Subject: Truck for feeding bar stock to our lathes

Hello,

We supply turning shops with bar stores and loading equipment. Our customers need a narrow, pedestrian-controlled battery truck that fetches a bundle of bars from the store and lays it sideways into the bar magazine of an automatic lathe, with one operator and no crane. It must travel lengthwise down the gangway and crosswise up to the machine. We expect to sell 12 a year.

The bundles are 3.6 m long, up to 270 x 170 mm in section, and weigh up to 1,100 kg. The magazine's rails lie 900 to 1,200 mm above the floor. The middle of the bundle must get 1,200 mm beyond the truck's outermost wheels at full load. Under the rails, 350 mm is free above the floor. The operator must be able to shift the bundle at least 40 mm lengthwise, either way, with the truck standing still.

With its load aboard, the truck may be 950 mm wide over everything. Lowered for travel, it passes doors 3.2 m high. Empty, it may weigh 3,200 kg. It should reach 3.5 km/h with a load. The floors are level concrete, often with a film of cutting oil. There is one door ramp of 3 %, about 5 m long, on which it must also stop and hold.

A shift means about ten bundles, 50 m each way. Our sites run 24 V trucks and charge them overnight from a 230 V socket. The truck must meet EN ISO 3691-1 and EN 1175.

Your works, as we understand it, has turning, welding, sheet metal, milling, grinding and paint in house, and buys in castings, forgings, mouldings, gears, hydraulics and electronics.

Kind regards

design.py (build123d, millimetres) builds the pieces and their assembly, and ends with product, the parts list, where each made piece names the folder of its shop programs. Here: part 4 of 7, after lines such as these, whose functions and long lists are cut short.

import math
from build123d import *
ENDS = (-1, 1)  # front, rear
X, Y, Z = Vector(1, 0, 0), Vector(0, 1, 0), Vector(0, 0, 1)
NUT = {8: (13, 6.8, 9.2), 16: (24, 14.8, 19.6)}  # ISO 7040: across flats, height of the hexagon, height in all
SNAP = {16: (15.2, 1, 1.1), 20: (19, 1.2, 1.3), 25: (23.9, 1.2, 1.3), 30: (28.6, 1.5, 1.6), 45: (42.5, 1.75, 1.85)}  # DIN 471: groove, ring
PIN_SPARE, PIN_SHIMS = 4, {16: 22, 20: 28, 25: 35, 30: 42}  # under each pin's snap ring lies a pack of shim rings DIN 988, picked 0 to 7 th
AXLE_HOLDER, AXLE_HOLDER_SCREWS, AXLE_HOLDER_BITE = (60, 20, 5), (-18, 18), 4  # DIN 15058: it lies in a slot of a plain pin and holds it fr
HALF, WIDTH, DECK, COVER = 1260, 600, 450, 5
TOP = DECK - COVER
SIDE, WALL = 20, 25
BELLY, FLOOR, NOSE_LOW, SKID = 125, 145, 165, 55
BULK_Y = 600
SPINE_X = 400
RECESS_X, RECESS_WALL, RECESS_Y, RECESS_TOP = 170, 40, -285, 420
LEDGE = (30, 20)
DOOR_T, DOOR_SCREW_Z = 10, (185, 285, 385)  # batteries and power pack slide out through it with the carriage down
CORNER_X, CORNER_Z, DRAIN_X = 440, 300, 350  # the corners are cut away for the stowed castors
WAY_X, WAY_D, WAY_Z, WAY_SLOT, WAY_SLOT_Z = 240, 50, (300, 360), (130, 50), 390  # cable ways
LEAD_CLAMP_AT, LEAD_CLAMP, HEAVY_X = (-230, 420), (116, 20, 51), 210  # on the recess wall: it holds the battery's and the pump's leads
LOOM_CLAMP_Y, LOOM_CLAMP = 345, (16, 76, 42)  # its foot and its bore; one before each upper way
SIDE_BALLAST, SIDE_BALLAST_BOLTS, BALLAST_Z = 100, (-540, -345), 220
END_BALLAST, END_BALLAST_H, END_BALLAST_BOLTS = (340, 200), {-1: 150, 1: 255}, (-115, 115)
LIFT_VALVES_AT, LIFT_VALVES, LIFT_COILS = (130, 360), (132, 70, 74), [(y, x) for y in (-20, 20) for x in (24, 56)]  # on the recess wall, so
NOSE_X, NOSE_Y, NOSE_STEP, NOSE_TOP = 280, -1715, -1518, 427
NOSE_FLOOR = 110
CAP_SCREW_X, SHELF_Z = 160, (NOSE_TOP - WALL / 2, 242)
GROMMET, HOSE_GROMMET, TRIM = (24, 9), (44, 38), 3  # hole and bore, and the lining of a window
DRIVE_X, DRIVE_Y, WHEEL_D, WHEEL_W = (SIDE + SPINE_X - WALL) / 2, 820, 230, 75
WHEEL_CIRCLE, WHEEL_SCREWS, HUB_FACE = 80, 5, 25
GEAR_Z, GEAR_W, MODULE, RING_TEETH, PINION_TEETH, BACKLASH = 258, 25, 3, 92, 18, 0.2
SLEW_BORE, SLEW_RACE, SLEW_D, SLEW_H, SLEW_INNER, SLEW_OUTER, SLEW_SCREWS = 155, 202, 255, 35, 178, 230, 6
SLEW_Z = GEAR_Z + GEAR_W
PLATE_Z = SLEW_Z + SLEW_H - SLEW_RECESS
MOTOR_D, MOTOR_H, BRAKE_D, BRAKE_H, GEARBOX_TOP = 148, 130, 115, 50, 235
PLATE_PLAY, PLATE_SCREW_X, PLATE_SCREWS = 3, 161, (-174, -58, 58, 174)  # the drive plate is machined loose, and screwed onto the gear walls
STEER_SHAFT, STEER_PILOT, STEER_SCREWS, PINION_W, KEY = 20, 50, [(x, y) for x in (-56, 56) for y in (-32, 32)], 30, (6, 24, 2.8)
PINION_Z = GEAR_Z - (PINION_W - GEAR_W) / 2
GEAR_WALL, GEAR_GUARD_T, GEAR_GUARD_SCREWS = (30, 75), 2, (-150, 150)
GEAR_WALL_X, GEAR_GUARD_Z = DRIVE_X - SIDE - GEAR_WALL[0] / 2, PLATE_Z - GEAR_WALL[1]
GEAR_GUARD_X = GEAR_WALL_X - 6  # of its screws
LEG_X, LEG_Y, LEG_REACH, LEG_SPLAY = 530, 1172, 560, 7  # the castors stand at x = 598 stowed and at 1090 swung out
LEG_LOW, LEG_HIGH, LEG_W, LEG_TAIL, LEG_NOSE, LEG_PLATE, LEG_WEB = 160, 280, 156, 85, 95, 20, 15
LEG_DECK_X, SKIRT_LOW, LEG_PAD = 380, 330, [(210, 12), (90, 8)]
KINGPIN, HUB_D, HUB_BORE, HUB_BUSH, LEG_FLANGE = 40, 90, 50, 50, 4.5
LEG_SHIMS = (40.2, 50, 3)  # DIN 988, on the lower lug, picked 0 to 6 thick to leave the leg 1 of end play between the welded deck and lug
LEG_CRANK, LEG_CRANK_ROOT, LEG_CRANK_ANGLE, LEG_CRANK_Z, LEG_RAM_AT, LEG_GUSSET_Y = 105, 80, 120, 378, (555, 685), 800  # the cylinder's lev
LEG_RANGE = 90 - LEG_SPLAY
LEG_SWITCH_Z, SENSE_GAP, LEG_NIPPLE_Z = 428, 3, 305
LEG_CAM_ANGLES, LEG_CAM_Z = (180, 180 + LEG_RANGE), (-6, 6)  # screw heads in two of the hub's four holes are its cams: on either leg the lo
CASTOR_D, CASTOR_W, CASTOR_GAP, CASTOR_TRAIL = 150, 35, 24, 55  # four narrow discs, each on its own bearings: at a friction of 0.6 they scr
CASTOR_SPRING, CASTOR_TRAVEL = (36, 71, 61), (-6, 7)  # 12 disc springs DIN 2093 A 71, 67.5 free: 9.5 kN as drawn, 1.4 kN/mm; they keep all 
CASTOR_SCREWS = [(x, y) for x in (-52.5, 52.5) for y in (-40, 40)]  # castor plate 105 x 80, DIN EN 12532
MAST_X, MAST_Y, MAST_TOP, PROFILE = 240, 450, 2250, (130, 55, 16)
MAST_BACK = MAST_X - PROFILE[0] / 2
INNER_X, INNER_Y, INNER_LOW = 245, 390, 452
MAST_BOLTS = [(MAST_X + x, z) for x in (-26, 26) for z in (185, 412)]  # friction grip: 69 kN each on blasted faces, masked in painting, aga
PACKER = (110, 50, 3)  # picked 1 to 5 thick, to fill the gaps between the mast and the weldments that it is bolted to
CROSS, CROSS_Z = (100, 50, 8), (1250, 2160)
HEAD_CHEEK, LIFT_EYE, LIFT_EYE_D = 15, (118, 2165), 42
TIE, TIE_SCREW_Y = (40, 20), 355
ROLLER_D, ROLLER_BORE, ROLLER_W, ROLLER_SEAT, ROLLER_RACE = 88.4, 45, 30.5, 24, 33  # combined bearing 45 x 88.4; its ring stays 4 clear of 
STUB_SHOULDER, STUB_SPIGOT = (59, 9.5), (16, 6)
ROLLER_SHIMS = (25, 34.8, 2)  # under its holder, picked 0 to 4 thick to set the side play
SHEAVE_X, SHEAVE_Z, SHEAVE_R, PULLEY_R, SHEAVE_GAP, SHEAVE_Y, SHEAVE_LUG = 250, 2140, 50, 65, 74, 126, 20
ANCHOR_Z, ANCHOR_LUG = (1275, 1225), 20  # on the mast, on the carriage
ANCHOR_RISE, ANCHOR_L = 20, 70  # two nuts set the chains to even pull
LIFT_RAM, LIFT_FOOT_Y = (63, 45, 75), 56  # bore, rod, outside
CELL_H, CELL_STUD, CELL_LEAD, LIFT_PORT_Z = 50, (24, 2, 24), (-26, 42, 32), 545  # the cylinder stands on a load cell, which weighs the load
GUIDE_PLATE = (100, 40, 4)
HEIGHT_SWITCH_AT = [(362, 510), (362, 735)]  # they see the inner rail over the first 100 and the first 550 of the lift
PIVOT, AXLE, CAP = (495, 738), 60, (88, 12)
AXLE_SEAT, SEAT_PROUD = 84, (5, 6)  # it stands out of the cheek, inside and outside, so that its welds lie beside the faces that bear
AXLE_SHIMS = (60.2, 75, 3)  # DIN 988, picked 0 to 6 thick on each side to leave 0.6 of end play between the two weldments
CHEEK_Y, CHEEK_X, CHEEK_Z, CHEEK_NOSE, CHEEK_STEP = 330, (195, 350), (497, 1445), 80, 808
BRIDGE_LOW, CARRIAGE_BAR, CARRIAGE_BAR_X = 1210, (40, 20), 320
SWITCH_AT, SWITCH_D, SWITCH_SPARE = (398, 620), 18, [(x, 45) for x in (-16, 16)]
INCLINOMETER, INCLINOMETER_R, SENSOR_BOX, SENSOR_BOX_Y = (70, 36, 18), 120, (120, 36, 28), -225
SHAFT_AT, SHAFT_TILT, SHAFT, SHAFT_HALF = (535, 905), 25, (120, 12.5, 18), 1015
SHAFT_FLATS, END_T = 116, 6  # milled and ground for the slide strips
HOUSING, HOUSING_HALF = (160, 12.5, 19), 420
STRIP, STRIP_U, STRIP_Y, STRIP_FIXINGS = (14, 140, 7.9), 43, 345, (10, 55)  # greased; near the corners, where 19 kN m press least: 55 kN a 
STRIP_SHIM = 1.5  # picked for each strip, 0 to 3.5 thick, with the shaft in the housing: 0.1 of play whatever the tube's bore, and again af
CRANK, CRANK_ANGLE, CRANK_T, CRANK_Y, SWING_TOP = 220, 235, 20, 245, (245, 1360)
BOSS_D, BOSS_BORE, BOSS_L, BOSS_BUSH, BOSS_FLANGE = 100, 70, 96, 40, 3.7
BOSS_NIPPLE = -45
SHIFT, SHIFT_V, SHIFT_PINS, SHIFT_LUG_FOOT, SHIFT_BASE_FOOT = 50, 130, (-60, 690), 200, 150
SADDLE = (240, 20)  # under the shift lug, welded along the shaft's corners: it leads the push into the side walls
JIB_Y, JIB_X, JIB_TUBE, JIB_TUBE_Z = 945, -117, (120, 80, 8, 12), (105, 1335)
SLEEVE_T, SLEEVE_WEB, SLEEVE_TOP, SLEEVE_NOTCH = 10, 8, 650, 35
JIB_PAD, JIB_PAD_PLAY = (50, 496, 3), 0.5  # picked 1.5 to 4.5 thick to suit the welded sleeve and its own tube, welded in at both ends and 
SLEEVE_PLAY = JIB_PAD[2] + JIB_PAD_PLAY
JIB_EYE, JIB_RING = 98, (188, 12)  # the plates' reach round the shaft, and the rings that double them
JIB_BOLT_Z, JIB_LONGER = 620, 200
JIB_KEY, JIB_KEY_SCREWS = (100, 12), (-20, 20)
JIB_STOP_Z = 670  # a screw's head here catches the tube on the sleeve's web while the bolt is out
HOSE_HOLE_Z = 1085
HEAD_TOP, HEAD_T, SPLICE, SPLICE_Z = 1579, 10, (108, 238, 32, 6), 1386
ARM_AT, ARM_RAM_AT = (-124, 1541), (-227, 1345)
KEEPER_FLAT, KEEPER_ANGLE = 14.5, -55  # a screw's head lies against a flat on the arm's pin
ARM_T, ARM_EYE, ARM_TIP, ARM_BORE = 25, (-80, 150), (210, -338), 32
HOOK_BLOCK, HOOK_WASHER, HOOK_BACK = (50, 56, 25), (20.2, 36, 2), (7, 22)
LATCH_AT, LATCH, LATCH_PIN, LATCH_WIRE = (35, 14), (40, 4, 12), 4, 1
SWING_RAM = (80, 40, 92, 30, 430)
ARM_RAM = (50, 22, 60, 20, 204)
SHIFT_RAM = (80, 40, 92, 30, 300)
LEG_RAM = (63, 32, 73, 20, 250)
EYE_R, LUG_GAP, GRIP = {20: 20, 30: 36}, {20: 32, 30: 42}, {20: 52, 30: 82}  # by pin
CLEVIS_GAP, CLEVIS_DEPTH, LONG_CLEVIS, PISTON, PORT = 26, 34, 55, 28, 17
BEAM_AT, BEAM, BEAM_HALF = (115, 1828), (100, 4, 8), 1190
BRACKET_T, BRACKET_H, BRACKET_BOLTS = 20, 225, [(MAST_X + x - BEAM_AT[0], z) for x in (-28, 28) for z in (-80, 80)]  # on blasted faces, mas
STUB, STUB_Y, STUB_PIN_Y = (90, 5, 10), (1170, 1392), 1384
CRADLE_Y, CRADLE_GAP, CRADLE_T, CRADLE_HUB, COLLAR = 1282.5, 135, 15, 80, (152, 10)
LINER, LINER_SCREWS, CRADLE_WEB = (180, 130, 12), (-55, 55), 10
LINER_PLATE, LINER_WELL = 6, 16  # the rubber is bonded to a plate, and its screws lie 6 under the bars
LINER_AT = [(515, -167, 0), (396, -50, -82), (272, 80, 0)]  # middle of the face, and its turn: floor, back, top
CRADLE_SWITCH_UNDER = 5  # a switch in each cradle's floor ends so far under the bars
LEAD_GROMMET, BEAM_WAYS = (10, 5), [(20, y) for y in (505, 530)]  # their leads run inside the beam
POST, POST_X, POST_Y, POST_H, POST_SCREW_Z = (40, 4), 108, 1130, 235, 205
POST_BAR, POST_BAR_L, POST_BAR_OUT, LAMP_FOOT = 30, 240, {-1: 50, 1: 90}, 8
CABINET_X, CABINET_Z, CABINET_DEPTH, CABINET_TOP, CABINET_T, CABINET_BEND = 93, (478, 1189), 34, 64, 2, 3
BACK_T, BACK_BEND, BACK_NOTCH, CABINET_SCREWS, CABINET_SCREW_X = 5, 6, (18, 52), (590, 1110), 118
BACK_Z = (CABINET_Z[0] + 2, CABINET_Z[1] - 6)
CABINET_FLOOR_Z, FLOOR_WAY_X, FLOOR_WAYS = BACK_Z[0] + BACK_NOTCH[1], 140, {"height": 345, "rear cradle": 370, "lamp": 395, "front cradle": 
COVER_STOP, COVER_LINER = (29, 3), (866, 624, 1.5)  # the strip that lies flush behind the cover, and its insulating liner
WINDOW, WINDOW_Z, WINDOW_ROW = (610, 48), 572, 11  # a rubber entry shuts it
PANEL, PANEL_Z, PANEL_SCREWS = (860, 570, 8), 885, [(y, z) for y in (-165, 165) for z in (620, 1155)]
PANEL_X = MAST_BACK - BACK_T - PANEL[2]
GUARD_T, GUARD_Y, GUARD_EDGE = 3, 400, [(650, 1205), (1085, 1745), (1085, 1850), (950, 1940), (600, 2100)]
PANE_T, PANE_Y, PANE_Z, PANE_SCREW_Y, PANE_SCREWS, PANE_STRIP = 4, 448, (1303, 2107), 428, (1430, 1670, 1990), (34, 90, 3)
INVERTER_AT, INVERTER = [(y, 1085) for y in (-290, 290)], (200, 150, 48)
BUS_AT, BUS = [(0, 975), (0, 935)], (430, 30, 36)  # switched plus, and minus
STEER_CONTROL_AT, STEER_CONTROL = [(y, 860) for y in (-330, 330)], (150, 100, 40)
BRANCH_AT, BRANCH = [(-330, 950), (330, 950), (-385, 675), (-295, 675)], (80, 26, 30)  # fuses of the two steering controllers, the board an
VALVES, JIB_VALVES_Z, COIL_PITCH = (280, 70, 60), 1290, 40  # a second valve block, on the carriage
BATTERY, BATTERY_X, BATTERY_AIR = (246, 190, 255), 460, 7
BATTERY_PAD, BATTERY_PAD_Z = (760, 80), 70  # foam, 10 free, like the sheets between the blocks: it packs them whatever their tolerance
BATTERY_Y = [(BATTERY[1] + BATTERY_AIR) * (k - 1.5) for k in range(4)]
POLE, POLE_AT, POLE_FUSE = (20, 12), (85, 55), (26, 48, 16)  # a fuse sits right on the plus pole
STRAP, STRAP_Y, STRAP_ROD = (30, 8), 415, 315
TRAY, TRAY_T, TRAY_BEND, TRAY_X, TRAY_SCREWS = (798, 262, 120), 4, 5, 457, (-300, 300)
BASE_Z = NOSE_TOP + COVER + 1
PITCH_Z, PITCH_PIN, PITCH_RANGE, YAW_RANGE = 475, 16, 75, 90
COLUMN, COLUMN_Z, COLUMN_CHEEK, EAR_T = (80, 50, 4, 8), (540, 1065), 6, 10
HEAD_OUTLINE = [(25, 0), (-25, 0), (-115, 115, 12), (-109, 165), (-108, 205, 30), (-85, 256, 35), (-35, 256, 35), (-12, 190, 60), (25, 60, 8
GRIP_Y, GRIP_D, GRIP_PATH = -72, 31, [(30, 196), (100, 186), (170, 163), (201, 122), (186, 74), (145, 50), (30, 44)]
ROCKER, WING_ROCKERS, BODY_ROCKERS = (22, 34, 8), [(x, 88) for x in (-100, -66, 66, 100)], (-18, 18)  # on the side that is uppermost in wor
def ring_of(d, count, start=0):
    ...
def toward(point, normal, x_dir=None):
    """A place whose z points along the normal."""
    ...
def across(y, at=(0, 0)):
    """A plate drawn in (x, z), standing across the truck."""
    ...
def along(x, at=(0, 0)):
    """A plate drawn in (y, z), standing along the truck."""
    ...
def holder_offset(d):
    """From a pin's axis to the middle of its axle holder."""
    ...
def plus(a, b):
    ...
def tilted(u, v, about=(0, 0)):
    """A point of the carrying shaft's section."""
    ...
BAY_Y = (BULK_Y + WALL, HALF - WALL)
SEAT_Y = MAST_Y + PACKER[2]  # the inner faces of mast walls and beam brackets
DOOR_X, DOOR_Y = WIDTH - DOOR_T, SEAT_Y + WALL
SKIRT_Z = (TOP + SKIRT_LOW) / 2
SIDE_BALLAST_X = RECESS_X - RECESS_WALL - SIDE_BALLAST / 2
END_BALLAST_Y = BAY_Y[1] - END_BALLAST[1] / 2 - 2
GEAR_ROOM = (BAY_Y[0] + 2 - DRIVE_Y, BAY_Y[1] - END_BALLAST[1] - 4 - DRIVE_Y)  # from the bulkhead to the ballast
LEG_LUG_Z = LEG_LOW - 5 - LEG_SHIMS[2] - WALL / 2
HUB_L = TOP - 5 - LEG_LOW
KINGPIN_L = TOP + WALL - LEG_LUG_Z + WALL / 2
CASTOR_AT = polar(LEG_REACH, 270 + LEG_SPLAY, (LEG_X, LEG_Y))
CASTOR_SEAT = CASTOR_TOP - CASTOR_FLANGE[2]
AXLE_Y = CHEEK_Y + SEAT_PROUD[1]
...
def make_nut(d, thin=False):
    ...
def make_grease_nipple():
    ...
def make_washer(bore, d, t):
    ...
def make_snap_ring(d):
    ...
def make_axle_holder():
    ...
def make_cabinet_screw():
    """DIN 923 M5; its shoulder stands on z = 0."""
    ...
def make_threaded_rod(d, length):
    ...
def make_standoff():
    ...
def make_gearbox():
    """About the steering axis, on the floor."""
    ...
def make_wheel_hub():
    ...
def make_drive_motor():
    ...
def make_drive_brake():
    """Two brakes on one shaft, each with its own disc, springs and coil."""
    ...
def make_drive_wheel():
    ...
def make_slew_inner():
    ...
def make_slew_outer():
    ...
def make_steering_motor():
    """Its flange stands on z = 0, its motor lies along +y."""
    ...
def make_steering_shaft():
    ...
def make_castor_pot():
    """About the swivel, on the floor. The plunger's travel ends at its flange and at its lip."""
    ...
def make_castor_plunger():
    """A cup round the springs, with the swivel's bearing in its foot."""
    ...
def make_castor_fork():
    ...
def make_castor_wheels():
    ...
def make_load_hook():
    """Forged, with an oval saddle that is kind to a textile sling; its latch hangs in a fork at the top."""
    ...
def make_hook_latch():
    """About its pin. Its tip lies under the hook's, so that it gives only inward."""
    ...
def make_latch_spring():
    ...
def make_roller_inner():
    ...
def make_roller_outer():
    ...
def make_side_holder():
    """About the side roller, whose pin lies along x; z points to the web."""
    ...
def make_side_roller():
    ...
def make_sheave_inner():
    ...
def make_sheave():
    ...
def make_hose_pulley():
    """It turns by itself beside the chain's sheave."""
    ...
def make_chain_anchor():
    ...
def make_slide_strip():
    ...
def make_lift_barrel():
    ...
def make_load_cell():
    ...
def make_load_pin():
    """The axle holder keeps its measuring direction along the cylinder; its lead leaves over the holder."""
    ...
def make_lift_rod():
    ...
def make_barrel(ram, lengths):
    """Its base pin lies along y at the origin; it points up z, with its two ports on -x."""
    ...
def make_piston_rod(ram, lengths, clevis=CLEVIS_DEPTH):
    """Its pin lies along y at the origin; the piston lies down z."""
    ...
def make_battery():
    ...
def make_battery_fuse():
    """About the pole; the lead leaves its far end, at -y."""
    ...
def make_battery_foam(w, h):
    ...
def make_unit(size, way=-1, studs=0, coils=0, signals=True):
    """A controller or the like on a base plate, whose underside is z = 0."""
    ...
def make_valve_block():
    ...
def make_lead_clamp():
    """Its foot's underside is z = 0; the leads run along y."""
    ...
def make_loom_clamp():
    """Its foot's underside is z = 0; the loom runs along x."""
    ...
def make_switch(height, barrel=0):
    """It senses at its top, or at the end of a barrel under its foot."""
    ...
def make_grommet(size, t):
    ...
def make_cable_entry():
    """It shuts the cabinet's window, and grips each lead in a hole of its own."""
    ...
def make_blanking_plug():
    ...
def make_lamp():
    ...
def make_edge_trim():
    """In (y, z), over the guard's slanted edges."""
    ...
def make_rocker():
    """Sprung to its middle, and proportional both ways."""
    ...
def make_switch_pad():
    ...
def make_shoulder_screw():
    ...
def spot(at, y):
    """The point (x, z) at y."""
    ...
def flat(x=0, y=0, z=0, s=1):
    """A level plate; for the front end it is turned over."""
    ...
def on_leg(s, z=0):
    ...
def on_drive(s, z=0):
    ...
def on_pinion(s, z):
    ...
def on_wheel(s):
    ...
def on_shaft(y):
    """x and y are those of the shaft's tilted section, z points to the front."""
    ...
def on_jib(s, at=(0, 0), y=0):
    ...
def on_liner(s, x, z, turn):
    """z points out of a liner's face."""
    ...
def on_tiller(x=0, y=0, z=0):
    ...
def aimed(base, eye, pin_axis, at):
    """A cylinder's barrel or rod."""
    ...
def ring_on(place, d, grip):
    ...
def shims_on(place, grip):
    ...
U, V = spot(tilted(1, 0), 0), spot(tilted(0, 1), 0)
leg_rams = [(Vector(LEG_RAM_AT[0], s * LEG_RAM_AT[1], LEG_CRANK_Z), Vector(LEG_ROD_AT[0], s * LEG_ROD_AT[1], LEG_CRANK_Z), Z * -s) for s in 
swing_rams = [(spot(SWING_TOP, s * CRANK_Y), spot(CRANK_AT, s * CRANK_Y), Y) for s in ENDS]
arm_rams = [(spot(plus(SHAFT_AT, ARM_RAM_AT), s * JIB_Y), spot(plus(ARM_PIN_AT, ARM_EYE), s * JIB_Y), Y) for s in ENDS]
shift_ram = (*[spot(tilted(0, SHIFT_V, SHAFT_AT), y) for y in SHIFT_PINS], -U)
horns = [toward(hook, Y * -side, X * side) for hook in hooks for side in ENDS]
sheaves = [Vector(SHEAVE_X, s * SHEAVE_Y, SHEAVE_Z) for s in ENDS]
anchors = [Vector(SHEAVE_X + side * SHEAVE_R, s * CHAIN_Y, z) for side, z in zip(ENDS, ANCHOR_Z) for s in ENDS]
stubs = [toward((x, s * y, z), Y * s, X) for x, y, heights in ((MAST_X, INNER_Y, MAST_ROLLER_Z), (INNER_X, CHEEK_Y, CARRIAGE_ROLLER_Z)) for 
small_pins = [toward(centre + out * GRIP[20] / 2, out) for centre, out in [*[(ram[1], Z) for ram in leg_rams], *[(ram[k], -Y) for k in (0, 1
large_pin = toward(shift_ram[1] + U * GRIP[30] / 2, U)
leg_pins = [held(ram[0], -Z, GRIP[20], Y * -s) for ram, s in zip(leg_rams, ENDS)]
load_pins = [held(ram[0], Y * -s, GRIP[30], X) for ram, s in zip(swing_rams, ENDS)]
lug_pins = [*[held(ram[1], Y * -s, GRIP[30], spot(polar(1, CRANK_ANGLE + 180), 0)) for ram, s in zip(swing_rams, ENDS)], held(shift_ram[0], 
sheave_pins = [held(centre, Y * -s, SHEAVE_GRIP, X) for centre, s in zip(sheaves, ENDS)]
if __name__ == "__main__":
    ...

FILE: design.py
    holders = [place * Pos(0, -holder_offset(d)) for places, d in ((leg_pins, 20), (load_pins, 30), (lug_pins, 30), (sheave_pins, 30)) for place in places]
    arm_pins = [on_jib(s, ARM_AT, -JIB_TUBE[1] / 2) * Rot(0, 0, KEEPER_ANGLE + 90) for s in ENDS]
    tiller_pin = toward(on_tiller(-COLUMN[0] / 2, 0, PITCH_Z), -X)
    caps = [*[toward((LEG_X, s * LEG_Y, TOP + WALL - KINGPIN_L / 2 + way * (KINGPIN_L + CAP[1]) / 2), Z * way) for s in ENDS for way in ENDS], *[toward(spot(PIVOT, s * (AXLE_Y + CAP[1] / 2)), Y * s) for s in ENDS]]
    strips = [on_shaft(s * STRIP_Y) * Rot(0, 0, 90 * k) * toward((HOUSING[0] / 2 - HOUSING[1], side * STRIP_U, 0), -X, Y * s) for k in range(4) for side in ENDS for s in ENDS]
    hubs = [on_leg(s, LEG_LOW + HUB_L / 2) * Rot(0, 0, LEG_RANGE / 2 * (s - 1)) for s in ENDS]
    bosses = [across(s * CRANK_Y, PIVOT) * Rot(0, 0, BOSS_NIPPLE) * Rot(90 * (1 + s), 0, 0) for s in ENDS]
    nipples = [*[hub * on_hub(90, LEG_NIPPLE_Z) for hub in hubs], *[place * toward((BOSS_D / 2, 0, 0), X) for place in bosses], *[on_jib(s, ARM_AT) * toward(*ARM_NIPPLE) for s in ENDS]]
    gear_walls = [toward((DRIVE_X + side * GEAR_WALL_X, s * (DRIVE_Y + sum(GEAR_ROOM) / 2), PLATE_Z - GEAR_WALL[1] / 2), Y * -side, X * side) for s in ENDS for side in ENDS]
    cams = [list(zip(LEG_CAM_ANGLES[::-s], LEG_CAM_Z)) for s in ENDS]  # the two legs turn opposite ways
    castors = [Location((CASTOR_AT[0], s * CASTOR_AT[1], 0)) for s in ENDS]
    pots = [on_leg(s) * Pos(LEG_REACH, 0) for s in ENDS]
    bearings = [place * Pos(0, 0, STUB_SHOULDER[1]) for place in stubs]
    side_rollers = [place * Pos(0, 0, SIDE_ROLLER_Z) for place in stubs]
    guides = [toward((MAST_BACK - CROSS[2], 0, z), -X, Y) for z in CROSS_Z]
    height_switches = [toward((MAST_BACK - BACK_T, *at), -X, -Y) for at in HEIGHT_SWITCH_AT]
    inclinometer = across(CRANK_Y - LUG_GAP[30] / 2 - CRANK_T, plus(PIVOT, INCLINOMETER_AT))
    stow_cam = across(-CRANK_Y - LUG_GAP[30] / 2 - CRANK_T, SWITCH_AT)
    tiller_shaft = Location(on_tiller(z=BASE_Z))
    liners = [on_liner(s, *at) for s in ENDS for at in LINER_AT]
    rests = [place for k, place in enumerate(liners) if k % 3 < 2]
    cradle_switches = [place * toward((0, 0, -LINER[2] - CRADLE_WEB), -Z, Y) for place in liners[::3]]
    lead_grommets = [*[toward((BEAM_AT[0] + STUB[0] / 2, s * CRADLE_Y, BEAM_AT[1]), X) for s in ENDS], *[toward((BEAM_AT[0] + x, y, BEAM_AT[1] - BEAM[0] / 2), -Z) for x, y in BEAM_WAYS],
                     *[toward((FLOOR_WAY_X, y, CABINET_FLOOR_Z + BACK_T), Z) for y in FLOOR_WAYS.values()]]
    plus_pole = Vector(BATTERY_X + POLE_AT[0], BATTERY_Y[-1] + POLE_AT[1], BATTERY_Z + BATTERY[2] + POLE[1])
    neck = [Vector(0, *corner[:2]) for corner in HEAD_OUTLINE[-2:]]
    rockers = [*[toward((x, GRIP_Y + (GRIP_D - 5) / 2, z), Y, X) for x, z in WING_ROCKERS], *[toward((neck[0] + neck[1]) / 2 + X * x, X.cross(neck[1] - neck[0]), X) for x in BODY_ROCKERS]]
    leg_switches = [along(SPINE_X, (s * LEG_Y, LEG_SWITCH_Z)) for s in ENDS]
    head = Location(on_tiller(z=COLUMN_Z[1]))
    guard_x, pane_x = MAST_BACK - GUARD_T / 2, MAST_BACK - GUARD_T - PANE_T / 2
    post_x = [POST_X + (POST[0] - POST_BAR) / 2 - POST[1], POST_X + POST[0] / 2]
    post_top, panel_back = BEAM_AT[1] + BEAM[0] / 2 + POST_H, PANEL_X + PANEL[2] / 2

    bulkhead, mast_wall, drive_plate, seat_rib, lid_clip, tiller_shelf = make_bulkhead(), make_mast_wall(), make_drive_plate(), make_seat_rib(), make_lid_clip(), make_tiller_shelf()
    gear_wall, gear_guard, grease_nipple, hose_grommet = make_gear_wall(), make_gear_guard(), make_grease_nipple(), make_grommet(HOSE_GROMMET, JIB_TUBE[2])
    ballast_plate, blanking_plug, loom_clamp, lead_grommet = make_ballast_plate(), make_blanking_plug(), make_loom_clamp(), make_grommet(LEAD_GROMMET, BACK_T)
    way_grommet, cabinet_screw, jib_pad, rocker = make_grommet((WAY_D, WAY_D - 2 * TRIM), DOOR_Y - MAST_Y + PROFILE[2]), make_cabinet_screw(), make_jib_pad(), make_rocker()
    height_switch, cradle_switch = make_switch(18, BACK_T + INNER_X - MAST_X - SENSE_GAP), make_switch(18, CRADLE_WEB + LINER[2] - CRADLE_SWITCH_UNDER)
    leg_pin, lug_pin, load_pin, axle_holder, axle_shims = make_leg_pin(), make_lug_pin(), make_load_pin(), make_axle_holder(), make_washer(*AXLE_SHIMS)
    side_holder, side_roller, pin_shims = make_side_holder(), make_side_roller(), {d: make_washer(d + 0.1, outside, PIN_SPARE) for d, outside in PIN_SHIMS.items()}
    ring_gear, pinion, gearbox, wheel_hub, drive_motor, drive_brake, drive_wheel = make_ring_gear(), make_pinion(), make_gearbox(), make_wheel_hub(), make_drive_motor(), make_drive_brake(), make_drive_wheel()
    slew_inner, slew_outer, steering_motor, steering_shaft, end_washer = make_slew_inner(), make_slew_outer(), make_steering_motor(), make_steering_shaft(), make_washer(8.4, 30, 3)
    leg_deck, leg_pad, leg_lug, leg_cylinder_lug, leg_bottom, leg_top, leg_web, leg_end = make_leg_deck(), make_leg_pad(), make_leg_lug(), make_leg_cylinder_lug(), make_leg_bottom(), make_leg_top(), make_leg_web(), make_leg_end()
    corner_wall, leg_pad_cap, packer, cylinder_guide, cover_stop = make_corner_wall(), make_leg_pad_cap(), make_packer(), make_cylinder_guide(), make_cover_stop()
    leg_hub, leg_crank, leg_bush, kingpin, leg_skirt, axle_cap = make_leg_hub(), make_leg_crank(), make_leg_bush(), make_kingpin(), make_leg_skirt(), make_axle_cap()
    castor_pot, castor_plunger, castor_spring, castor_fork, castor_wheels = make_castor_pot(), make_castor_plunger(), make_washer(*CASTOR_SPRING), make_castor_fork(), make_castor_wheels()
    leg_switch, roller_shims, hose_pulley, strip_shim = make_switch(LEG_X - HUB_D / 2 - 5 - SENSE_GAP - SPINE_X), make_washer(*ROLLER_SHIMS), make_hose_pulley(), make_strip_shim()
    leg_shims = make_washer(*LEG_SHIMS)
    leg_barrel, leg_rod, arm_barrel, arm_rod = make_barrel(LEG_RAM, LEG_RAM_L), make_piston_rod(LEG_RAM, LEG_RAM_L, LONG_CLEVIS), make_barrel(ARM_RAM, ARM_RAM_L), make_piston_rod(ARM_RAM, ARM_RAM_L)
    swing_barrel, swing_rod = make_barrel(SWING_RAM, SWING_RAM_L), make_piston_rod(SWING_RAM, SWING_RAM_L, clevis=0)
    head_cheek, mast_anchor_lug, carriage_anchor_lug, sheave_lug, roller_stub = make_head_cheek(), make_mast_anchor_lug(), make_carriage_anchor_lug(), make_sheave_lug(), make_roller_stub()
    roller_inner, roller_outer, sheave_inner, sheave, chain_anchor = make_roller_inner(), make_roller_outer(), make_sheave_inner(), make_sheave(), make_chain_anchor()
    carriage_cheek, axle_seat, swing_lug, swing_gusset, swing_crank = make_carriage_cheek(), make_axle_seat(), make_swing_lug(), make_swing_gusset(), make_swing_crank()
    shaft_boss, shaft_bush, slide_strip, shift_cylinder_lug = make_shaft_boss(), make_shaft_bush(), make_slide_strip(), make_shift_cylinder_lug()
    shaft_end, jib_ring, jib_end = make_shaft_end(), make_jib_ring(), make_jib_end()
    jib_plate, jib_web, jib_key, jib_tube, jib_cheek, jib_splice, arm_bracket = make_jib_plate(), make_jib_web(), make_jib_key(), make_jib_tube(), make_jib_cheek(), make_jib_splice(), make_arm_bracket()
    extra_arm, arm_bush, eye_bush = make_extra_arm(), make_arm_bush(), make_eye_bush()
    hook_block, hook_washer, load_hook, hook_latch, latch_spring = make_hook_block(), make_washer(*HOOK_WASHER), make_load_hook(), make_hook_latch(), make_latch_spring()
    small_pin, sheave_pin, arm_pin, snap_ring = make_small_pin(), make_sheave_pin(), make_arm_pin(), {d: make_snap_ring(d) for d in SNAP}
    beam_bracket, cradle_stub, cradle_plate, cradle_collar, cradle_web = make_beam_bracket(), make_cradle_stub(), make_cradle_plate(), make_cradle_collar(), make_cradle_web()
    liner, liner_plate, top_liner, bus_bar = make_liner(), make_liner_plate(), make_top_liner(), make_unit(BUS, studs=6, signals=False)
    battery_pad, battery_spacer = make_battery_foam(*BATTERY_PAD), make_battery_foam(*BATTERY[::2])
    post, post_bar, side_guard, edge_trim, guard_clip, battery, standoff = make_post(), make_post_bar(), make_side_guard(), make_edge_trim(), make_guard_clip(), make_battery(), make_standoff()
    inverter, steer_control, branch_fuse, strap_rod = make_unit(INVERTER, studs=5), make_unit(STEER_CONTROL, studs=5), make_unit(BRANCH, studs=2, signals=False), make_threaded_rod(8, STRAP_ROD)
    tiller_bush, tiller_ear, spring_lug, column_cheek, shoulder_screw, switch_pad = make_tiller_bush(), make_tiller_ear(), make_spring_lug(), make_column_cheek(), make_shoulder_screw(), make_switch_pad()
    cap = {size: make_cap_screw(*size) for size in ((3, 6), (5, 8), (5, 10), (5, 12), (5, 14), (5, 20), (6, 8), (6, 12), (6, 16), (8, 14), (8, 16), (8, 20), (8, 25), (8, 70), (10, 12), (10, 16), (10, 30), (10, 35), (10, 40), (10, 45),
                                                    (12, 25), (12, 30), (12, 35), (16, 50), (16, 65), (16, 130), (20, 45))}
    button = {size: make_button_screw(*size) for size in ((4, 6), (5, 8), (6, 12), (6, 16))}
    flush = {size: make_sunk_screw(*size) for size in ((5, 16), (6, 16), (6, 20), (8, 25), (12, 30), (12, 45))}
    nut, thin_nut = {d: make_nut(d) for d in NUT}, make_nut(16, thin=True)

    assembly = Compound(children=[
        along(SIDE / 2) * make_side_plate(),  # Side plate-1
        flat(z=(BELLY + FLOOR) / 2) * make_floor(),  # Floor-1
        along(RECESS_X - RECESS_WALL / 2) * make_recess_wall(),  # Recess wall-1
        across(RECESS_Y - WALL / 2) * make_recess_end(),  # Recess end-1
        flat(z=TOP - LEDGE[1] / 2) * make_deck_ledge(),  # Deck ledge-1
        along(WIDTH - DOOR_T / 2) * make_load_wall(),  # Load wall-1
        *[toward((WIDTH, s * (SEAT_Y + WALL / 2), z), X) * flush[8, 25] for s in ENDS for z in DOOR_SCREW_Z],  # Door screw
        *[across(s * (BULK_Y + WALL / 2)) * bulkhead for s in ENDS],  # Bulkhead
        *[across(s * (SEAT_Y + WALL / 2)) * mast_wall for s in ENDS],  # Mast wall
        *[along(CORNER_X - WALL / 2, (s * (DOOR_Y + BULK_Y) / 2, (FLOOR + TOP) / 2)) * corner_wall for s in ENDS],  # Corner wall
        along(SPINE_X - WALL / 2) * make_front_spine(),  # Front spine-1
        along(SPINE_X - WALL / 2) * make_rear_spine(),  # Rear spine-1
        across(WALL / 2 - HALF) * make_front_wall(),  # Front wall-1
        across(HALF - WALL / 2) * make_rear_wall(),  # Rear wall-1
        *[place * gear_wall for place in gear_walls],  # Gear wall
        *[flat(z=PLATE_Z + WALL / 2, s=s) * ballast_plate for s in ENDS],  # Ballast plate
        *[on_drive(s, PLATE_Z + WALL / 2) * Rot(0, 0, 90 * (s - 1)) * drive_plate for s in ENDS],  # Drive plate
        *[place * toward((PLATE_SCREW_X - GEAR_WALL_X, GEAR_WALL[1] / 2 + WALL, z), Y) * cap[10, 45] for place in gear_walls for z in PLATE_SCREWS],  # Drive plate screw
        flat(RECESS_X, 0, TOP - WALL / 2) * make_cylinder_seat(),  # Cylinder seat-1
        *[across(s * 30, (RECESS_X, TOP - WALL)) * seat_rib for s in ENDS],  # Seat rib
        *[flat(LEG_X, s * LEG_Y, TOP + WALL / 2, s) * leg_deck for s in ENDS],  # Leg deck
        *[Location((ram[1].X, ram[1].Y, TOP + WALL)) * blanking_plug for ram in leg_rams],  # Deck plug
        *[flat((LEG_DECK_X + WIDTH) / 2, s * (BAY_Y[0] + 8 + LEG_PAD[0][0] / 2), TOP + WALL + LEG_PAD[0][1] / 2) * leg_pad for s in ENDS],  # Leg pad
        *[flat((LEG_DECK_X + WIDTH) / 2, s * (BAY_Y[0] + 8 + LEG_PAD[0][0] - LEG_PAD[1][0] / 2), TOP + WALL + LEG_PAD[0][1] + LEG_PAD[1][1] / 2) * leg_pad_cap for s in ENDS],  # Leg pad cap
        *[flat(LEG_X, s * LEG_Y, LEG_LUG_Z) * leg_lug for s in ENDS],  # Leg lug
        *[flat(*ram[0] + Z * side * (LUG_GAP[20] + HEAD_T) / 2, s) * leg_cylinder_lug for ram, s in zip(leg_rams, ENDS) for side in ENDS],  # Leg cylinder lug
        along(NOSE_X - SIDE / 2) * make_nose_side(),  # Nose side-1
        flat(z=NOSE_LOW + NOSE_FLOOR / 2) * make_nose_floor(),  # Nose floor-1
        across(NOSE_Y + WALL / 2) * make_nose_wall(),  # Nose wall-1
        across(NOSE_STEP + SIDE / 2) * make_nose_bar(),  # Nose bar-1
        flat(z=DECK - SIDE / 2) * make_nose_gusset(),  # Nose gusset-1
        *[Location(on_tiller(z=z)) * tiller_shelf for z in SHELF_Z],  # Tiller shelf
        along(SIDE_BALLAST_X) * make_side_ballast(),  # Side ballast-1
        *[toward((RECESS_X, y, BALLAST_Z), X) * cap[16, 65] for y in SIDE_BALLAST_BOLTS],  # Side ballast screw
        across(-END_BALLAST_Y, (DRIVE_X, PLATE_Z)) * make_front_ballast(),  # Front ballast-1
        across(END_BALLAST_Y, (DRIVE_X, PLATE_Z)) * make_rear_ballast(),  # Rear ballast-1
        *[Location((DRIVE_X + x, s * END_BALLAST_Y, PLATE_Z + WALL)) * cap[16, 50] for s in ENDS for x in END_BALLAST_BOLTS],  # End ballast screw

        *[on_drive(s) * gearbox for s in ENDS],  # Gearbox
        *[on_wheel(s) * wheel_hub for s in ENDS],  # Wheel hub
        *[on_drive(s, GEAR_Z) * Rot(0, 0, -90 * s) * drive_motor for s in ENDS],  # Drive motor
        *[on_drive(s, GEAR_Z + MOTOR_H) * drive_brake for s in ENDS],  # Drive brake
        *[on_wheel(s) * drive_wheel for s in ENDS],  # Drive wheel
        *[on_wheel(s) * toward((x, y, HUB_FACE - 15), -Z) * cap[12, 30] for s in ENDS for x, y in ring_of(WHEEL_CIRCLE, WHEEL_SCREWS)],  # Wheel screw
        *[on_drive(s, GEAR_Z) * ring_gear for s in ENDS],  # Ring gear
        *[on_drive(s, SLEW_Z) * slew_inner for s in ENDS],  # Slewing inner ring
        *[on_drive(s, SLEW_Z) * slew_outer for s in ENDS],  # Slewing outer ring
        *[on_drive(s, SLEW_Z + SLEW_H - 3) * Pos(x, y) * cap[8, 70] for s in ENDS for x, y in ring_of(SLEW_INNER, SLEW_SCREWS)],  # Ring gear screw
        *[on_drive(s, PLATE_Z + WALL) * Pos(x, y) * cap[10, 40] for s in ENDS for x, y in ring_of(SLEW_OUTER, SLEW_SCREWS)],  # Slewing ring screw
        *[on_pinion(s, PLATE_Z + WALL) * steering_motor for s in ENDS],  # Steering motor
        *[on_pinion(s, PLATE_Z + WALL) * steering_shaft for s in ENDS],  # Steering shaft
        *[on_pinion(s, PLATE_Z + WALL + 10) * Pos(x, y) * cap[8, 25] for s in ENDS for x, y in STEER_SCREWS],  # Steering motor screw
        *[on_pinion(s, PINION_Z) * pinion for s in ENDS],  # Pinion
        *[on_pinion(s, PINION_Z - 3) * end_washer for s in ENDS],  # Pinion washer
        *[on_pinion(s, PINION_Z - 3) * Rot(180, 0, 0) * cap[8, 20] for s in ENDS],  # Pinion screw
        *[toward((DRIVE_X, s * DRIVE_Y, GEAR_GUARD_Z - GEAR_GUARD_T / 2), Z * s * side, X * side) * gear_guard for s in ENDS for side in ENDS],  # Gear guard
        *[place * toward((GEAR_GUARD_X - GEAR_WALL_X, -GEAR_WALL[1] / 2 - GEAR_GUARD_T, z), -Y) * button[6, 12] for place in gear_walls for z in GEAR_GUARD_SCREWS],  # Gear guard screw

        *[on_leg(s, LEG_LOW + LEG_PLATE / 2) * leg_bottom for s in ENDS],  # Leg bottom
        *[on_leg(s, LEG_HIGH - LEG_PLATE / 2) * leg_top for s in ENDS],  # Leg top
        *[on_leg(s, (LEG_LOW + LEG_HIGH) / 2) * across(side * (LEG_W - 10 - LEG_WEB) / 2, ((LEG_REACH + LEG_NOSE - LEG_TAIL) / 2, 0)) * leg_web for s in ENDS for side in ENDS],  # Leg web
        *[on_leg(s, (LEG_LOW + LEG_HIGH) / 2) * along(x) * leg_end for s in ENDS for x in (5 + LEG_WEB / 2 - LEG_TAIL, LEG_REACH + LEG_NOSE - 5 - LEG_WEB / 2)],  # Leg end
        *[hub * leg_hub for hub in hubs],  # Leg hub
        *[hub * on_hub(degrees, LEG_SWITCH_Z + z) * cap[5, 8] for hub, pair in zip(hubs, cams) for degrees, z in pair],  # Leg cam screw
        *[place * grease_nipple for place in nipples],  # Grease nipple
        *[on_leg(s, LEG_CRANK_Z) * Rot(0, 0, -s * LEG_CRANK_ANGLE) * leg_crank for s in ENDS],  # Leg crank
        *[toward((LEG_X, s * LEG_Y, LEG_LOW + HUB_L / 2 + way * HUB_L / 2), Z * way) * leg_bush for s in ENDS for way in ENDS],  # Leg bush
        *[on_leg(s, LEG_LUG_Z + WALL / 2) * leg_shims for s in ENDS],  # Leg shims
        *[on_leg(s, TOP + WALL - KINGPIN_L / 2) * kingpin for s in ENDS],  # Kingpin
        *[place * castor_pot for place in pots],  # Castor pot
        *[place * castor_plunger for place in castors],  # Castor plunger
        *[place * Pos(0, 0, CASTOR_SEAT - CASTOR_SPRING[2]) * castor_spring for place in castors],  # Castor spring
        *[place * Rot(0, 0, 90) * castor_fork for place in castors],  # Castor fork

        *[place * toward((0, CASTOR_TRAIL, CASTOR_D / 2), X) * castor_wheels for place in castors],  # Castor wheels
        *[place * Pos(x, y, LEG_HIGH) * cap[12, 35] for place in pots for x, y in CASTOR_SCREWS],  # Castor screw
        *[aimed(*ram, ram[0]) * leg_barrel for ram in leg_rams],  # Leg cylinder
        *[aimed(*ram, ram[1]) * leg_rod for ram in leg_rams],  # Leg rod
        *[place * leg_switch for place in leg_switches],  # Leg switch
        *[place * Pos(x, 0, 4) * cap[5, 12] for place in leg_switches for x in (-22, 22)],  # Leg switch screw
        *[toward((WIDTH - COVER / 2, 0, SKIRT_Z), X, Y * s) * leg_skirt for s in ENDS],  # Leg skirt
        *[toward((WIDTH, s * (y + WALL / 2), SKIRT_Z), X) * flush[6, 16] for s in ENDS for y in (BULK_Y, BAY_Y[1])],  # Skirt screw

        Location((MAST_X, -MAST_Y, FLOOR)) * make_front_rail(),  # Front rail-1
        Location((MAST_X, MAST_Y, FLOOR), (0, 0, 180)) * make_rear_rail(),  # Rear rail-1
        toward((MAST_BACK, -MAST_Y, CROSS_Z[0]), Y, -Z) * make_middle_cross(),  # Middle cross-1
        toward((MAST_BACK, -MAST_Y, CROSS_Z[1]), Y, -Z) * make_top_cross(),  # Top cross-1
        *[across(s * (MAST_Y + HEAD_CHEEK / 2)) * head_cheek for s in ENDS],  # Head cheek
        *[Location(point) * mast_anchor_lug for point in anchors[:2]],  # Mast anchor lug
        toward((MAST_BACK, 0, sum(BACK_Z) / 2), -X, -Y) * make_cabinet_back(),  # Cabinet back-1
        flat(z=CABINET_FLOOR_Z + BACK_T / 2) * make_cabinet_floor(),  # Cabinet floor-1
        flat(z=BACK_Z[1] - BACK_T / 2) * make_cabinet_roof(),  # Cabinet roof-1
        along(MAST_BACK, (0, WINDOW_Z)) * make_cable_entry(),  # Cabinet grommet-1
        *[place * lead_grommet for place in lead_grommets],  # Lead grommet
        *[across(s * (MAST_Y + COVER_STOP[1] / 2), (CABINET_X + CABINET_DEPTH + 1 + COVER_STOP[0] / 2, sum(BACK_Z) / 2)) * cover_stop for s in ENDS],  # Cover stop
        *[place * height_switch for place in height_switches],  # Height switch
        *[place * Pos(x, 0, 4) * cap[5, 8] for place in height_switches for x in (-22, 22)],  # Height switch screw
        *[toward((WAY_X, s * (MAST_Y - PROFILE[2]), z), Y * -s) * way_grommet for s in ENDS for z in WAY_Z],  # Way grommet
        along(RECESS_X, LIFT_VALVES_AT) * make_valve_block(),  # Valve block-1
        along(RECESS_X, LEAD_CLAMP_AT) * make_lead_clamp(),  # Lead clamp-1
        *[along(RECESS_X, (s * LOOM_CLAMP_Y, WAY_Z[1])) * loom_clamp for s in ENDS],  # Loom clamp
        *[along(RECESS_X + 5, at) * cap[5, 12] for at in WELL_SCREWS],  # Well screw
        *[across(s * (MAST_Y + PACKER[2] / 2), (MAST_X, z)) * packer for heights in ([z for _, z in MAST_BOLTS[:2]], [BEAM_AT[1] + z for _, z in BRACKET_BOLTS[:2]]) for s in ENDS for z in heights],  # Packer
        *[toward(spot(at, s * (MAST_Y - PROFILE[2])), Y * -s) * cap[20, 45] for s in ENDS for at in MAST_BOLTS],  # Mast screw
        Location((INNER_X, 0, TOP)) * make_load_cell(),  # Load cell-1
        Location((INNER_X, 0, TOP + CELL_H)) * make_lift_barrel(),  # Lift cylinder-1
        Location((INNER_X, 0, MAST_TOP - WALL)) * make_lift_rod(),  # Lift rod-1
        *[Location((INNER_X, s * LIFT_FOOT_Y, TOP + 14)) * cap[10, 30] for s in ENDS],  # Lift cylinder screw
        *[Location((INNER_X, 0, z)) * cylinder_guide for z in CROSS_Z],  # Cylinder guide
        guides[0] * Pos(0, 0, GUIDE_PLATE[2] / 2) * make_guide_plate(),  # Guide plate-1
        guides[0] * Pos(0, 0, GUIDE_PLATE[2]) * cap[12, 30],  # Guide screw-1
        guides[1] * cap[12, 25],  # Top guide screw-1
        Location((INNER_X, -INNER_Y, INNER_LOW)) * make_front_inner_rail(),  # Front inner rail-1
        Location((INNER_X, INNER_Y, INNER_LOW), (0, 0, 180)) * make_rear_inner_rail(),  # Rear inner rail-1
        flat(z=MAST_TOP - WALL / 2) * make_crown(),  # Crown-1
        Location((INNER_X, 0, MAST_TOP)) * flush[12, 45],  # Crown screw-1
        *[toward(centre + Y * side * (SHEAVE_GAP + SHEAVE_LUG) / 2, Y, -Z) * sheave_lug for centre in sheaves for side in ENDS],  # Sheave lug
        *[toward(centre, Y) * sheave_inner for centre in sheaves],  # Sheave bearing
        *[toward(centre, Y * s) * sheave for centre, s in zip(sheaves, ENDS)],  # Sheave
        *[toward(centre, Y * s) * hose_pulley for centre, s in zip(sheaves, ENDS)],  # Hose pulley
        *[place * sheave_pin for place in sheave_pins],  # Sheave pin
        along(INNER_X + (PROFILE[0] + TIE[1]) / 2, (0, INNER_LOW + TIE[0] / 2)) * make_mast_tie(),  # Mast tie-1
        *[toward((INNER_X + PROFILE[0] / 2 + TIE[1], s * TIE_SCREW_Y, INNER_LOW + TIE[0] / 2), X) * cap[12, 35] for s in ENDS],  # Tie screw
        *[place * roller_stub for place in stubs],  # Roller stub
        *[place * roller_inner for place in bearings],  # Roller bearing
        *[place * roller_outer for place in bearings],  # Mast roller
        *[place * Pos(0, 0, ROLLER_SEAT + 0.15) * snap_ring[45] for place in bearings],  # Snap ring 45
        *[place * Pos(0, 0, POCKET_Z) * roller_shims for place in stubs],  # Roller shims
        *[place * side_holder for place in side_rollers],  # Side roller holder
        *[place * Rot(0, 90, 0) * side_roller for place in side_rollers],  # Side roller
        *[Location(point + Z * (ANCHOR_LUG / 2 + ANCHOR_RISE)) * chain_anchor for point in anchors],  # Chain anchor
        *[toward(point + Z * ANCHOR_LUG / 2, Z, Y) * thin_nut for point in anchors],  # Anchor lock nut
        *[toward(point - Z * ANCHOR_LUG / 2, -Z, Y) * nut[16] for point in anchors],  # Anchor nut

        *[across(s * (CHEEK_Y - WALL / 2)) * carriage_cheek for s in ENDS],  # Carriage cheek
        *[toward(spot(PIVOT, s * (AXLE_Y - (WALL + sum(SEAT_PROUD)) / 2)), Y * s) * axle_seat for s in ENDS],  # Axle seat
        *[toward(spot(PIVOT, s * (CRANK_Y + BOSS_L / 2 + BOSS_FLANGE + 0.15)), Y * s) * axle_shims for s in ENDS],  # Axle shims
        along(BRIDGE_X + WALL / 2) * make_carriage_bridge(),  # Carriage bridge-1
        flat(CARRIAGE_BAR_X, 0, CHEEK_Z[0] + 2 + CARRIAGE_BAR[1] / 2) * make_carriage_bar(),  # Carriage bar-1
        *[toward(ram[0] + Y * side * (LUG_GAP[30] + CRANK_T) / 2, Y, -X) * swing_lug for ram in swing_rams for side in ENDS],  # Swing lug
        *[flat(z=CHEEK_Z[1] - CRANK_T / 2, s=s) * swing_gusset for s in ENDS],  # Swing gusset
        *[Location(point, (0, 0, 180)) * carriage_anchor_lug for point in anchors[2:]],  # Carriage anchor lug
        across(0, PIVOT) * make_main_axle(),  # Main axle-1
        *[place * axle_cap for place in caps],  # Axle cap
        *[place * Pos(0, 0, CAP[1] / 2) * flush[12, 30] for place in caps],  # Cap screw
        along(CHEEK_X[1], (0, JIB_VALVES_Z)) * make_unit(VALVES, way=1, coils=6),  # Jib valve block-1
        along(CHEEK_X[1], (SENSOR_BOX_Y, JIB_VALVES_Z)) * make_unit(SENSOR_BOX, way=1),  # Sensor box-1
        *[along(CHEEK_X[1] + 5, at) * cap[5, 12] for at in BRIDGE_SCREWS],  # Jib valve screw
        inclinometer * make_unit(INCLINOMETER, way=1),  # Inclinometer-1
        *[inclinometer * Pos(x, y, 5) * cap[5, 12] for x, y in feet(INCLINOMETER)],  # Inclinometer screw
        across(-CHEEK_Y, SWITCH_AT) * make_switch(18, CHEEK_Y + stow_cam.position.Y - 10 - SENSE_GAP),  # Stow switch-1
        stow_cam * cap[10, 16],  # Stow cam screw-1
        *[across(-CHEEK_Y - 4, SWITCH_AT) * Pos(x, 0) * cap[5, 12] for x in (-22, 22)],  # Stow switch screw
        on_shaft(0) * make_shaft_housing(),  # Shaft housing-1
        *[across(s * CRANK_Y + side * (LUG_GAP[30] + CRANK_T) / 2, PIVOT) * swing_crank for s in ENDS for side in ENDS],  # Swing crank
        *[place * shaft_boss for place in bosses],  # Shaft boss
        *[toward(spot(PIVOT, s * CRANK_Y + side * BOSS_L / 2), Y * side) * shaft_bush for s in ENDS for side in ENDS],  # Shaft bush
        *[place * Pos(0, 0, STRIP_SHIM) * slide_strip for place in strips],  # Slide strip
        *[place * Pos(0, 0, STRIP_SHIM / 2) * strip_shim for place in strips],  # Strip shim
        *[place * toward((0, y, -HOUSING[1]), -Z) * cap[5, 20] for place in strips for y in STRIP_FIXINGS],  # Slide strip screw
        *[aimed(*ram, ram[0]) * swing_barrel for ram in swing_rams],  # Swing cylinder
        *[aimed(*ram, ram[1]) * swing_rod for ram in swing_rams],  # Swing rod
        on_shaft(0) * make_carrying_shaft(),  # Carrying shaft-1
        *[on_shaft(s * (SHAFT_HALF - END_T / 2)) * shaft_end for s in ENDS],  # Shaft end
        *[toward(shift_ram[0] + U * side * (LUG_GAP[30] + CRANK_T) / 2, U, V) * shift_cylinder_lug for side in ENDS],  # Shift cylinder lug
        toward(spot(tilted(0, (SHAFT_FLATS + SADDLE[1]) / 2, SHAFT_AT), SHIFT_PINS[1]), V, U) * make_shift_saddle(),  # Shift saddle-1
        toward(shift_ram[1], U, Y) * make_shift_lug(),  # Shift lug-1
        aimed(*shift_ram, shift_ram[0]) * make_barrel(SHIFT_RAM, SHIFT_RAM_L),  # Shift cylinder-1
        aimed(*shift_ram, shift_ram[1]) * make_piston_rod(SHIFT_RAM, SHIFT_RAM_L, LONG_CLEVIS),  # Shift rod-1

        *[on_jib(s, y=side * (SLEEVE_GAP + SLEEVE_T) / 2) * jib_plate for s in ENDS for side in ENDS],  # Jib plate
        *[on_shaft(s * JIB_Y + side * ((SLEEVE_GAP + JIB_RING[1]) / 2 + SLEEVE_T)) * jib_ring for s in ENDS for side in ENDS],  # Jib ring
        *[along(SHAFT_AT[0] + JIB_X + side * (JIB_TUBE[0] / 2 + SLEEVE_PLAY + SLEEVE_WEB / 2), (s * JIB_Y, SHAFT_AT[1])) * jib_web for s in ENDS for side in ENDS],  # Jib web
        *[toward(spot(plus(SHAFT_AT, (JIB_X, (JIB_TUBE_Z[0] + SLEEVE_TOP - SLEEVE_NOTCH) / 2)), s * JIB_Y) + out * (wide / 2 + JIB_PAD_PLAY + JIB_PAD[2] / 2), out, Z.cross(out)) * jib_pad
          for s in ENDS for out, wide in zip((X, Y, -X, -Y), JIB_TUBE[:2] * 2)],  # Jib pad
        *[toward(spot(SHAFT_AT, s * JIB_Y) + U * (SHAFT_FLATS + JIB_KEY[1]) / 2, U, Y) * jib_key for s in ENDS],  # Jib key
        *[toward(spot(SHAFT_AT, s * JIB_Y) + U * (SHAFT_FLATS / 2 + JIB_KEY[1]) + V * v, U) * cap[12, 25] for s in ENDS for v in JIB_KEY_SCREWS],  # Jib key screw
        *[Location(spot(plus(SHAFT_AT, (JIB_X, sum(JIB_TUBE_Z) / 2)), s * JIB_Y)) * jib_tube for s in ENDS],  # Jib tube
        *[Location(spot(plus(SHAFT_AT, (JIB_X, JIB_TUBE_Z[1] - END_T / 2)), s * JIB_Y)) * jib_end for s in ENDS],  # Jib end
        *[toward(spot(plus(SHAFT_AT, (JIB_X - JIB_TUBE[0] / 2, HOSE_HOLE_Z)), s * JIB_Y), -X) * hose_grommet for s in ENDS],  # Hose grommet
        *[on_jib(s, (JIB_X, JIB_BOLT_Z), -SLEEVE_GAP / 2 - SLEEVE_T) * cap[16, 130] for s in ENDS],  # Jib bolt
        *[on_jib(s, (JIB_X, JIB_BOLT_Z), SLEEVE_GAP / 2 + SLEEVE_T) * Rot(180, 0, 0) * nut[16] for s in ENDS],  # Jib nut
        *[toward(spot(plus(SHAFT_AT, (JIB_X + JIB_TUBE[0] / 2, JIB_STOP_Z)), s * JIB_Y), X) * cap[10, 12] for s in ENDS],  # Jib stop screw
        *[on_jib(s, ARM_AT, side * (JIB_TUBE[1] - HEAD_T) / 2) * jib_cheek for s in ENDS for side in ENDS],  # Jib cheek
        *[on_jib(s, (JIB_X + 2, SPLICE_Z), side * (JIB_TUBE[1] + SPLICE[3]) / 2) * jib_splice for s in ENDS for side in ENDS],  # Jib splice
        *[on_jib(s, ARM_RAM_AT, side * (LUG_GAP[20] + HEAD_T) / 2) * arm_bracket for s in ENDS for side in ENDS],  # Arm bracket
        *[on_jib(s, ARM_AT) * extra_arm for s in ENDS],  # Extra arm
        *[toward(spot(ARM_PIN_AT, s * JIB_Y + side * ARM_T / 2), Y * side) * arm_bush for s in ENDS for side in ENDS],  # Arm bush
        *[on_jib(s, plus(ARM_AT, ARM_EYE), -ARM_T / 2) * eye_bush for s in ENDS],  # Eye bush
        *[place * arm_pin for place in arm_pins],  # Arm pin
        *[ring_on(place, 25, JIB_TUBE[1]) * snap_ring[25] for place in arm_pins],  # Snap ring 25
        *[shims_on(place, JIB_TUBE[1]) * pin_shims[25] for place in arm_pins],  # Pin shims 25
        *[on_jib(s, plus(ARM_AT, KEEPER), -JIB_TUBE[1] / 2) * cap[6, 8] for s in ENDS],  # Keeper screw
        *[aimed(*ram, ram[0]) * arm_barrel for ram in arm_rams],  # Arm cylinder
        *[aimed(*ram, ram[1]) * arm_rod for ram in arm_rams],  # Arm rod
        *[across(s * HOOK_Y, HOOK_AT) * hook_block for s in ENDS],  # Hook block
        *[toward(spot(HOOK_AT, s * (JIB_Y - ARM_T / 2)), Y * -s) * hook_washer for s in ENDS],  # Hook washer
        *[place * load_hook for place in horns],  # Load hook
        *[place * Pos(*LATCH_AT) * Rot(0, 0, LATCH_SHUT) * hook_latch for place in horns],  # Hook latch
        *[place * latch_spring for place in horns],  # Latch spring
        *[place * small_pin for place in small_pins],  # Small pin
        *[ring_on(place, 20, GRIP[20]) * snap_ring[20] for place in small_pins],  # Snap ring 20
        *[shims_on(place, GRIP[20]) * pin_shims[20] for place in small_pins],  # Pin shims 20
        large_pin * make_large_pin(),  # Large pin-1
        *[ring_on(place, 30, grip) * snap_ring[30] for place, grip in ((large_pin, GRIP[30]), (tiller_shaft, TILLER_GRIP))],  # Snap ring 30
        *[shims_on(place, grip) * pin_shims[30] for place, grip in ((large_pin, GRIP[30]), (tiller_shaft, TILLER_GRIP))],  # Pin shims 30
        *[place * leg_pin for place in leg_pins],  # Leg pin
        *[place * load_pin for place in load_pins],  # Load pin
        *[place * lug_pin for place in lug_pins],  # Lug pin
        *[place * axle_holder for place in holders],  # Axle holder
        *[place * Pos(x, 0, AXLE_HOLDER[2]) * cap[8, 14] for place in holders for x in AXLE_HOLDER_SCREWS],  # Axle holder screw

        across(0, BEAM_AT) * make_beam(),  # Beam-1
        *[across(s * (SEAT_Y + BRACKET_T / 2), BEAM_AT) * beam_bracket for s in ENDS],  # Beam bracket
        *[toward(spot(plus(BEAM_AT, at), s * (SEAT_Y + BRACKET_T)), Y * s) * cap[12, 35] for s in ENDS for at in BRACKET_BOLTS],  # Bracket screw
        *[toward(spot(BEAM_AT, s * sum(STUB_Y) / 2), Y * s, X) * cradle_stub for s in ENDS],  # Cradle stub
        *[toward((BEAM_AT[0] - STUB[0] / 2, s * STUB_PIN_Y, BEAM_AT[1]), -X) * cap[6, 16] for s in ENDS],  # Stub screw
        *[across(s * CRADLE_Y + side * (CRADLE_GAP + CRADLE_T) / 2, BEAM_AT) * cradle_plate for s in ENDS for side in ENDS],  # Cradle plate
        *[across(s * CRADLE_Y + side * (CRADLE_GAP / 2 + CRADLE_T + COLLAR[1] / 2), BEAM_AT) * cradle_collar for s in ENDS for side in ENDS],  # Cradle collar
        *[place * Pos(0, 0, -LINER[2] - CRADLE_WEB / 2) * cradle_web for place in liners],  # Cradle web
        *[place * Pos(0, 0, (LINER_PLATE - LINER[2]) / 2) * liner for place in rests],  # Liner
        *[place * Pos(0, 0, LINER_PLATE / 2 - LINER[2]) * liner_plate for place in rests],  # Liner plate
        *[place * Pos(0, 0, -LINER[2] / 2) * top_liner for place in liners[2::3]],  # Top liner
        *[place * Pos(x, 0, LINER_PLATE - LINER[2]) * flush[6, 16] for place in rests for x in LINER_SCREWS],  # Liner screw
        *[place * Pos(x, 0) * flush[6, 20] for place in liners[2::3] for x in LINER_SCREWS],  # Top liner screw
        *[place * cradle_switch for place in cradle_switches],  # Cradle switch
        *[place * Pos(x, 0, 4) * cap[5, 12] for place in cradle_switches for x in (-22, 22)],  # Cradle switch screw
        *[Location((POST_X, s * POST_Y, post_top - POST_H / 2)) * post for s in ENDS],  # Post
        *[Location((post_x[0], s * POST_Y, post_top + POST_BAR_OUT[s])) * post_bar for s in ENDS],  # Post bar
        *[toward((post_x[1], s * POST_Y, post_top - POST_H + POST_SCREW_Z), X) * cap[6, 12] for s in ENDS],  # Post screw
        Location((post_x[0], POST_Y, post_top + POST_BAR_OUT[1])) * make_lamp(),  # Warning lamp-1
        Location((post_x[0], POST_Y, post_top + POST_BAR_OUT[1] + LAMP_FOOT)) * cap[8, 20],  # Lamp screw-1
        *[toward((guard_x, 0, 0), X * s, Y * s) * side_guard for s in ENDS],  # Side guard
        *[toward((guard_x, 0, 0), X * s, Y * s) * edge_trim for s in ENDS],  # Edge trim
        along(pane_x) * make_clear_guard(),  # Clear guard-1
        *[along(pane_x - (PANE_T + PANE_STRIP[2]) / 2, (s * PANE_SCREW_Y, z)) * guard_clip for s in ENDS for z in PANE_SCREWS],  # Guard clip
        *[toward((pane_x - PANE_T / 2 - PANE_STRIP[2], s * PANE_SCREW_Y, z), -X) * button[6, 16] for s in ENDS for z in PANE_SCREWS],  # Guard screw

        toward((TRAY_X, 0, FLOOR), Z, Y) * make_battery_tray(),  # Battery tray-1
        *[Location((TRAY_X, y, BATTERY_Z)) * flush[5, 16] for y in TRAY_SCREWS],  # Battery tray screw
        *[Location((BATTERY_X, y, BATTERY_Z)) * battery for y in BATTERY_Y],  # Battery
        Location(plus_pole) * make_battery_fuse(),  # Battery fuse-1
        Location(plus_pole + Z * 6) * cap[8, 16],  # Pole screw-1
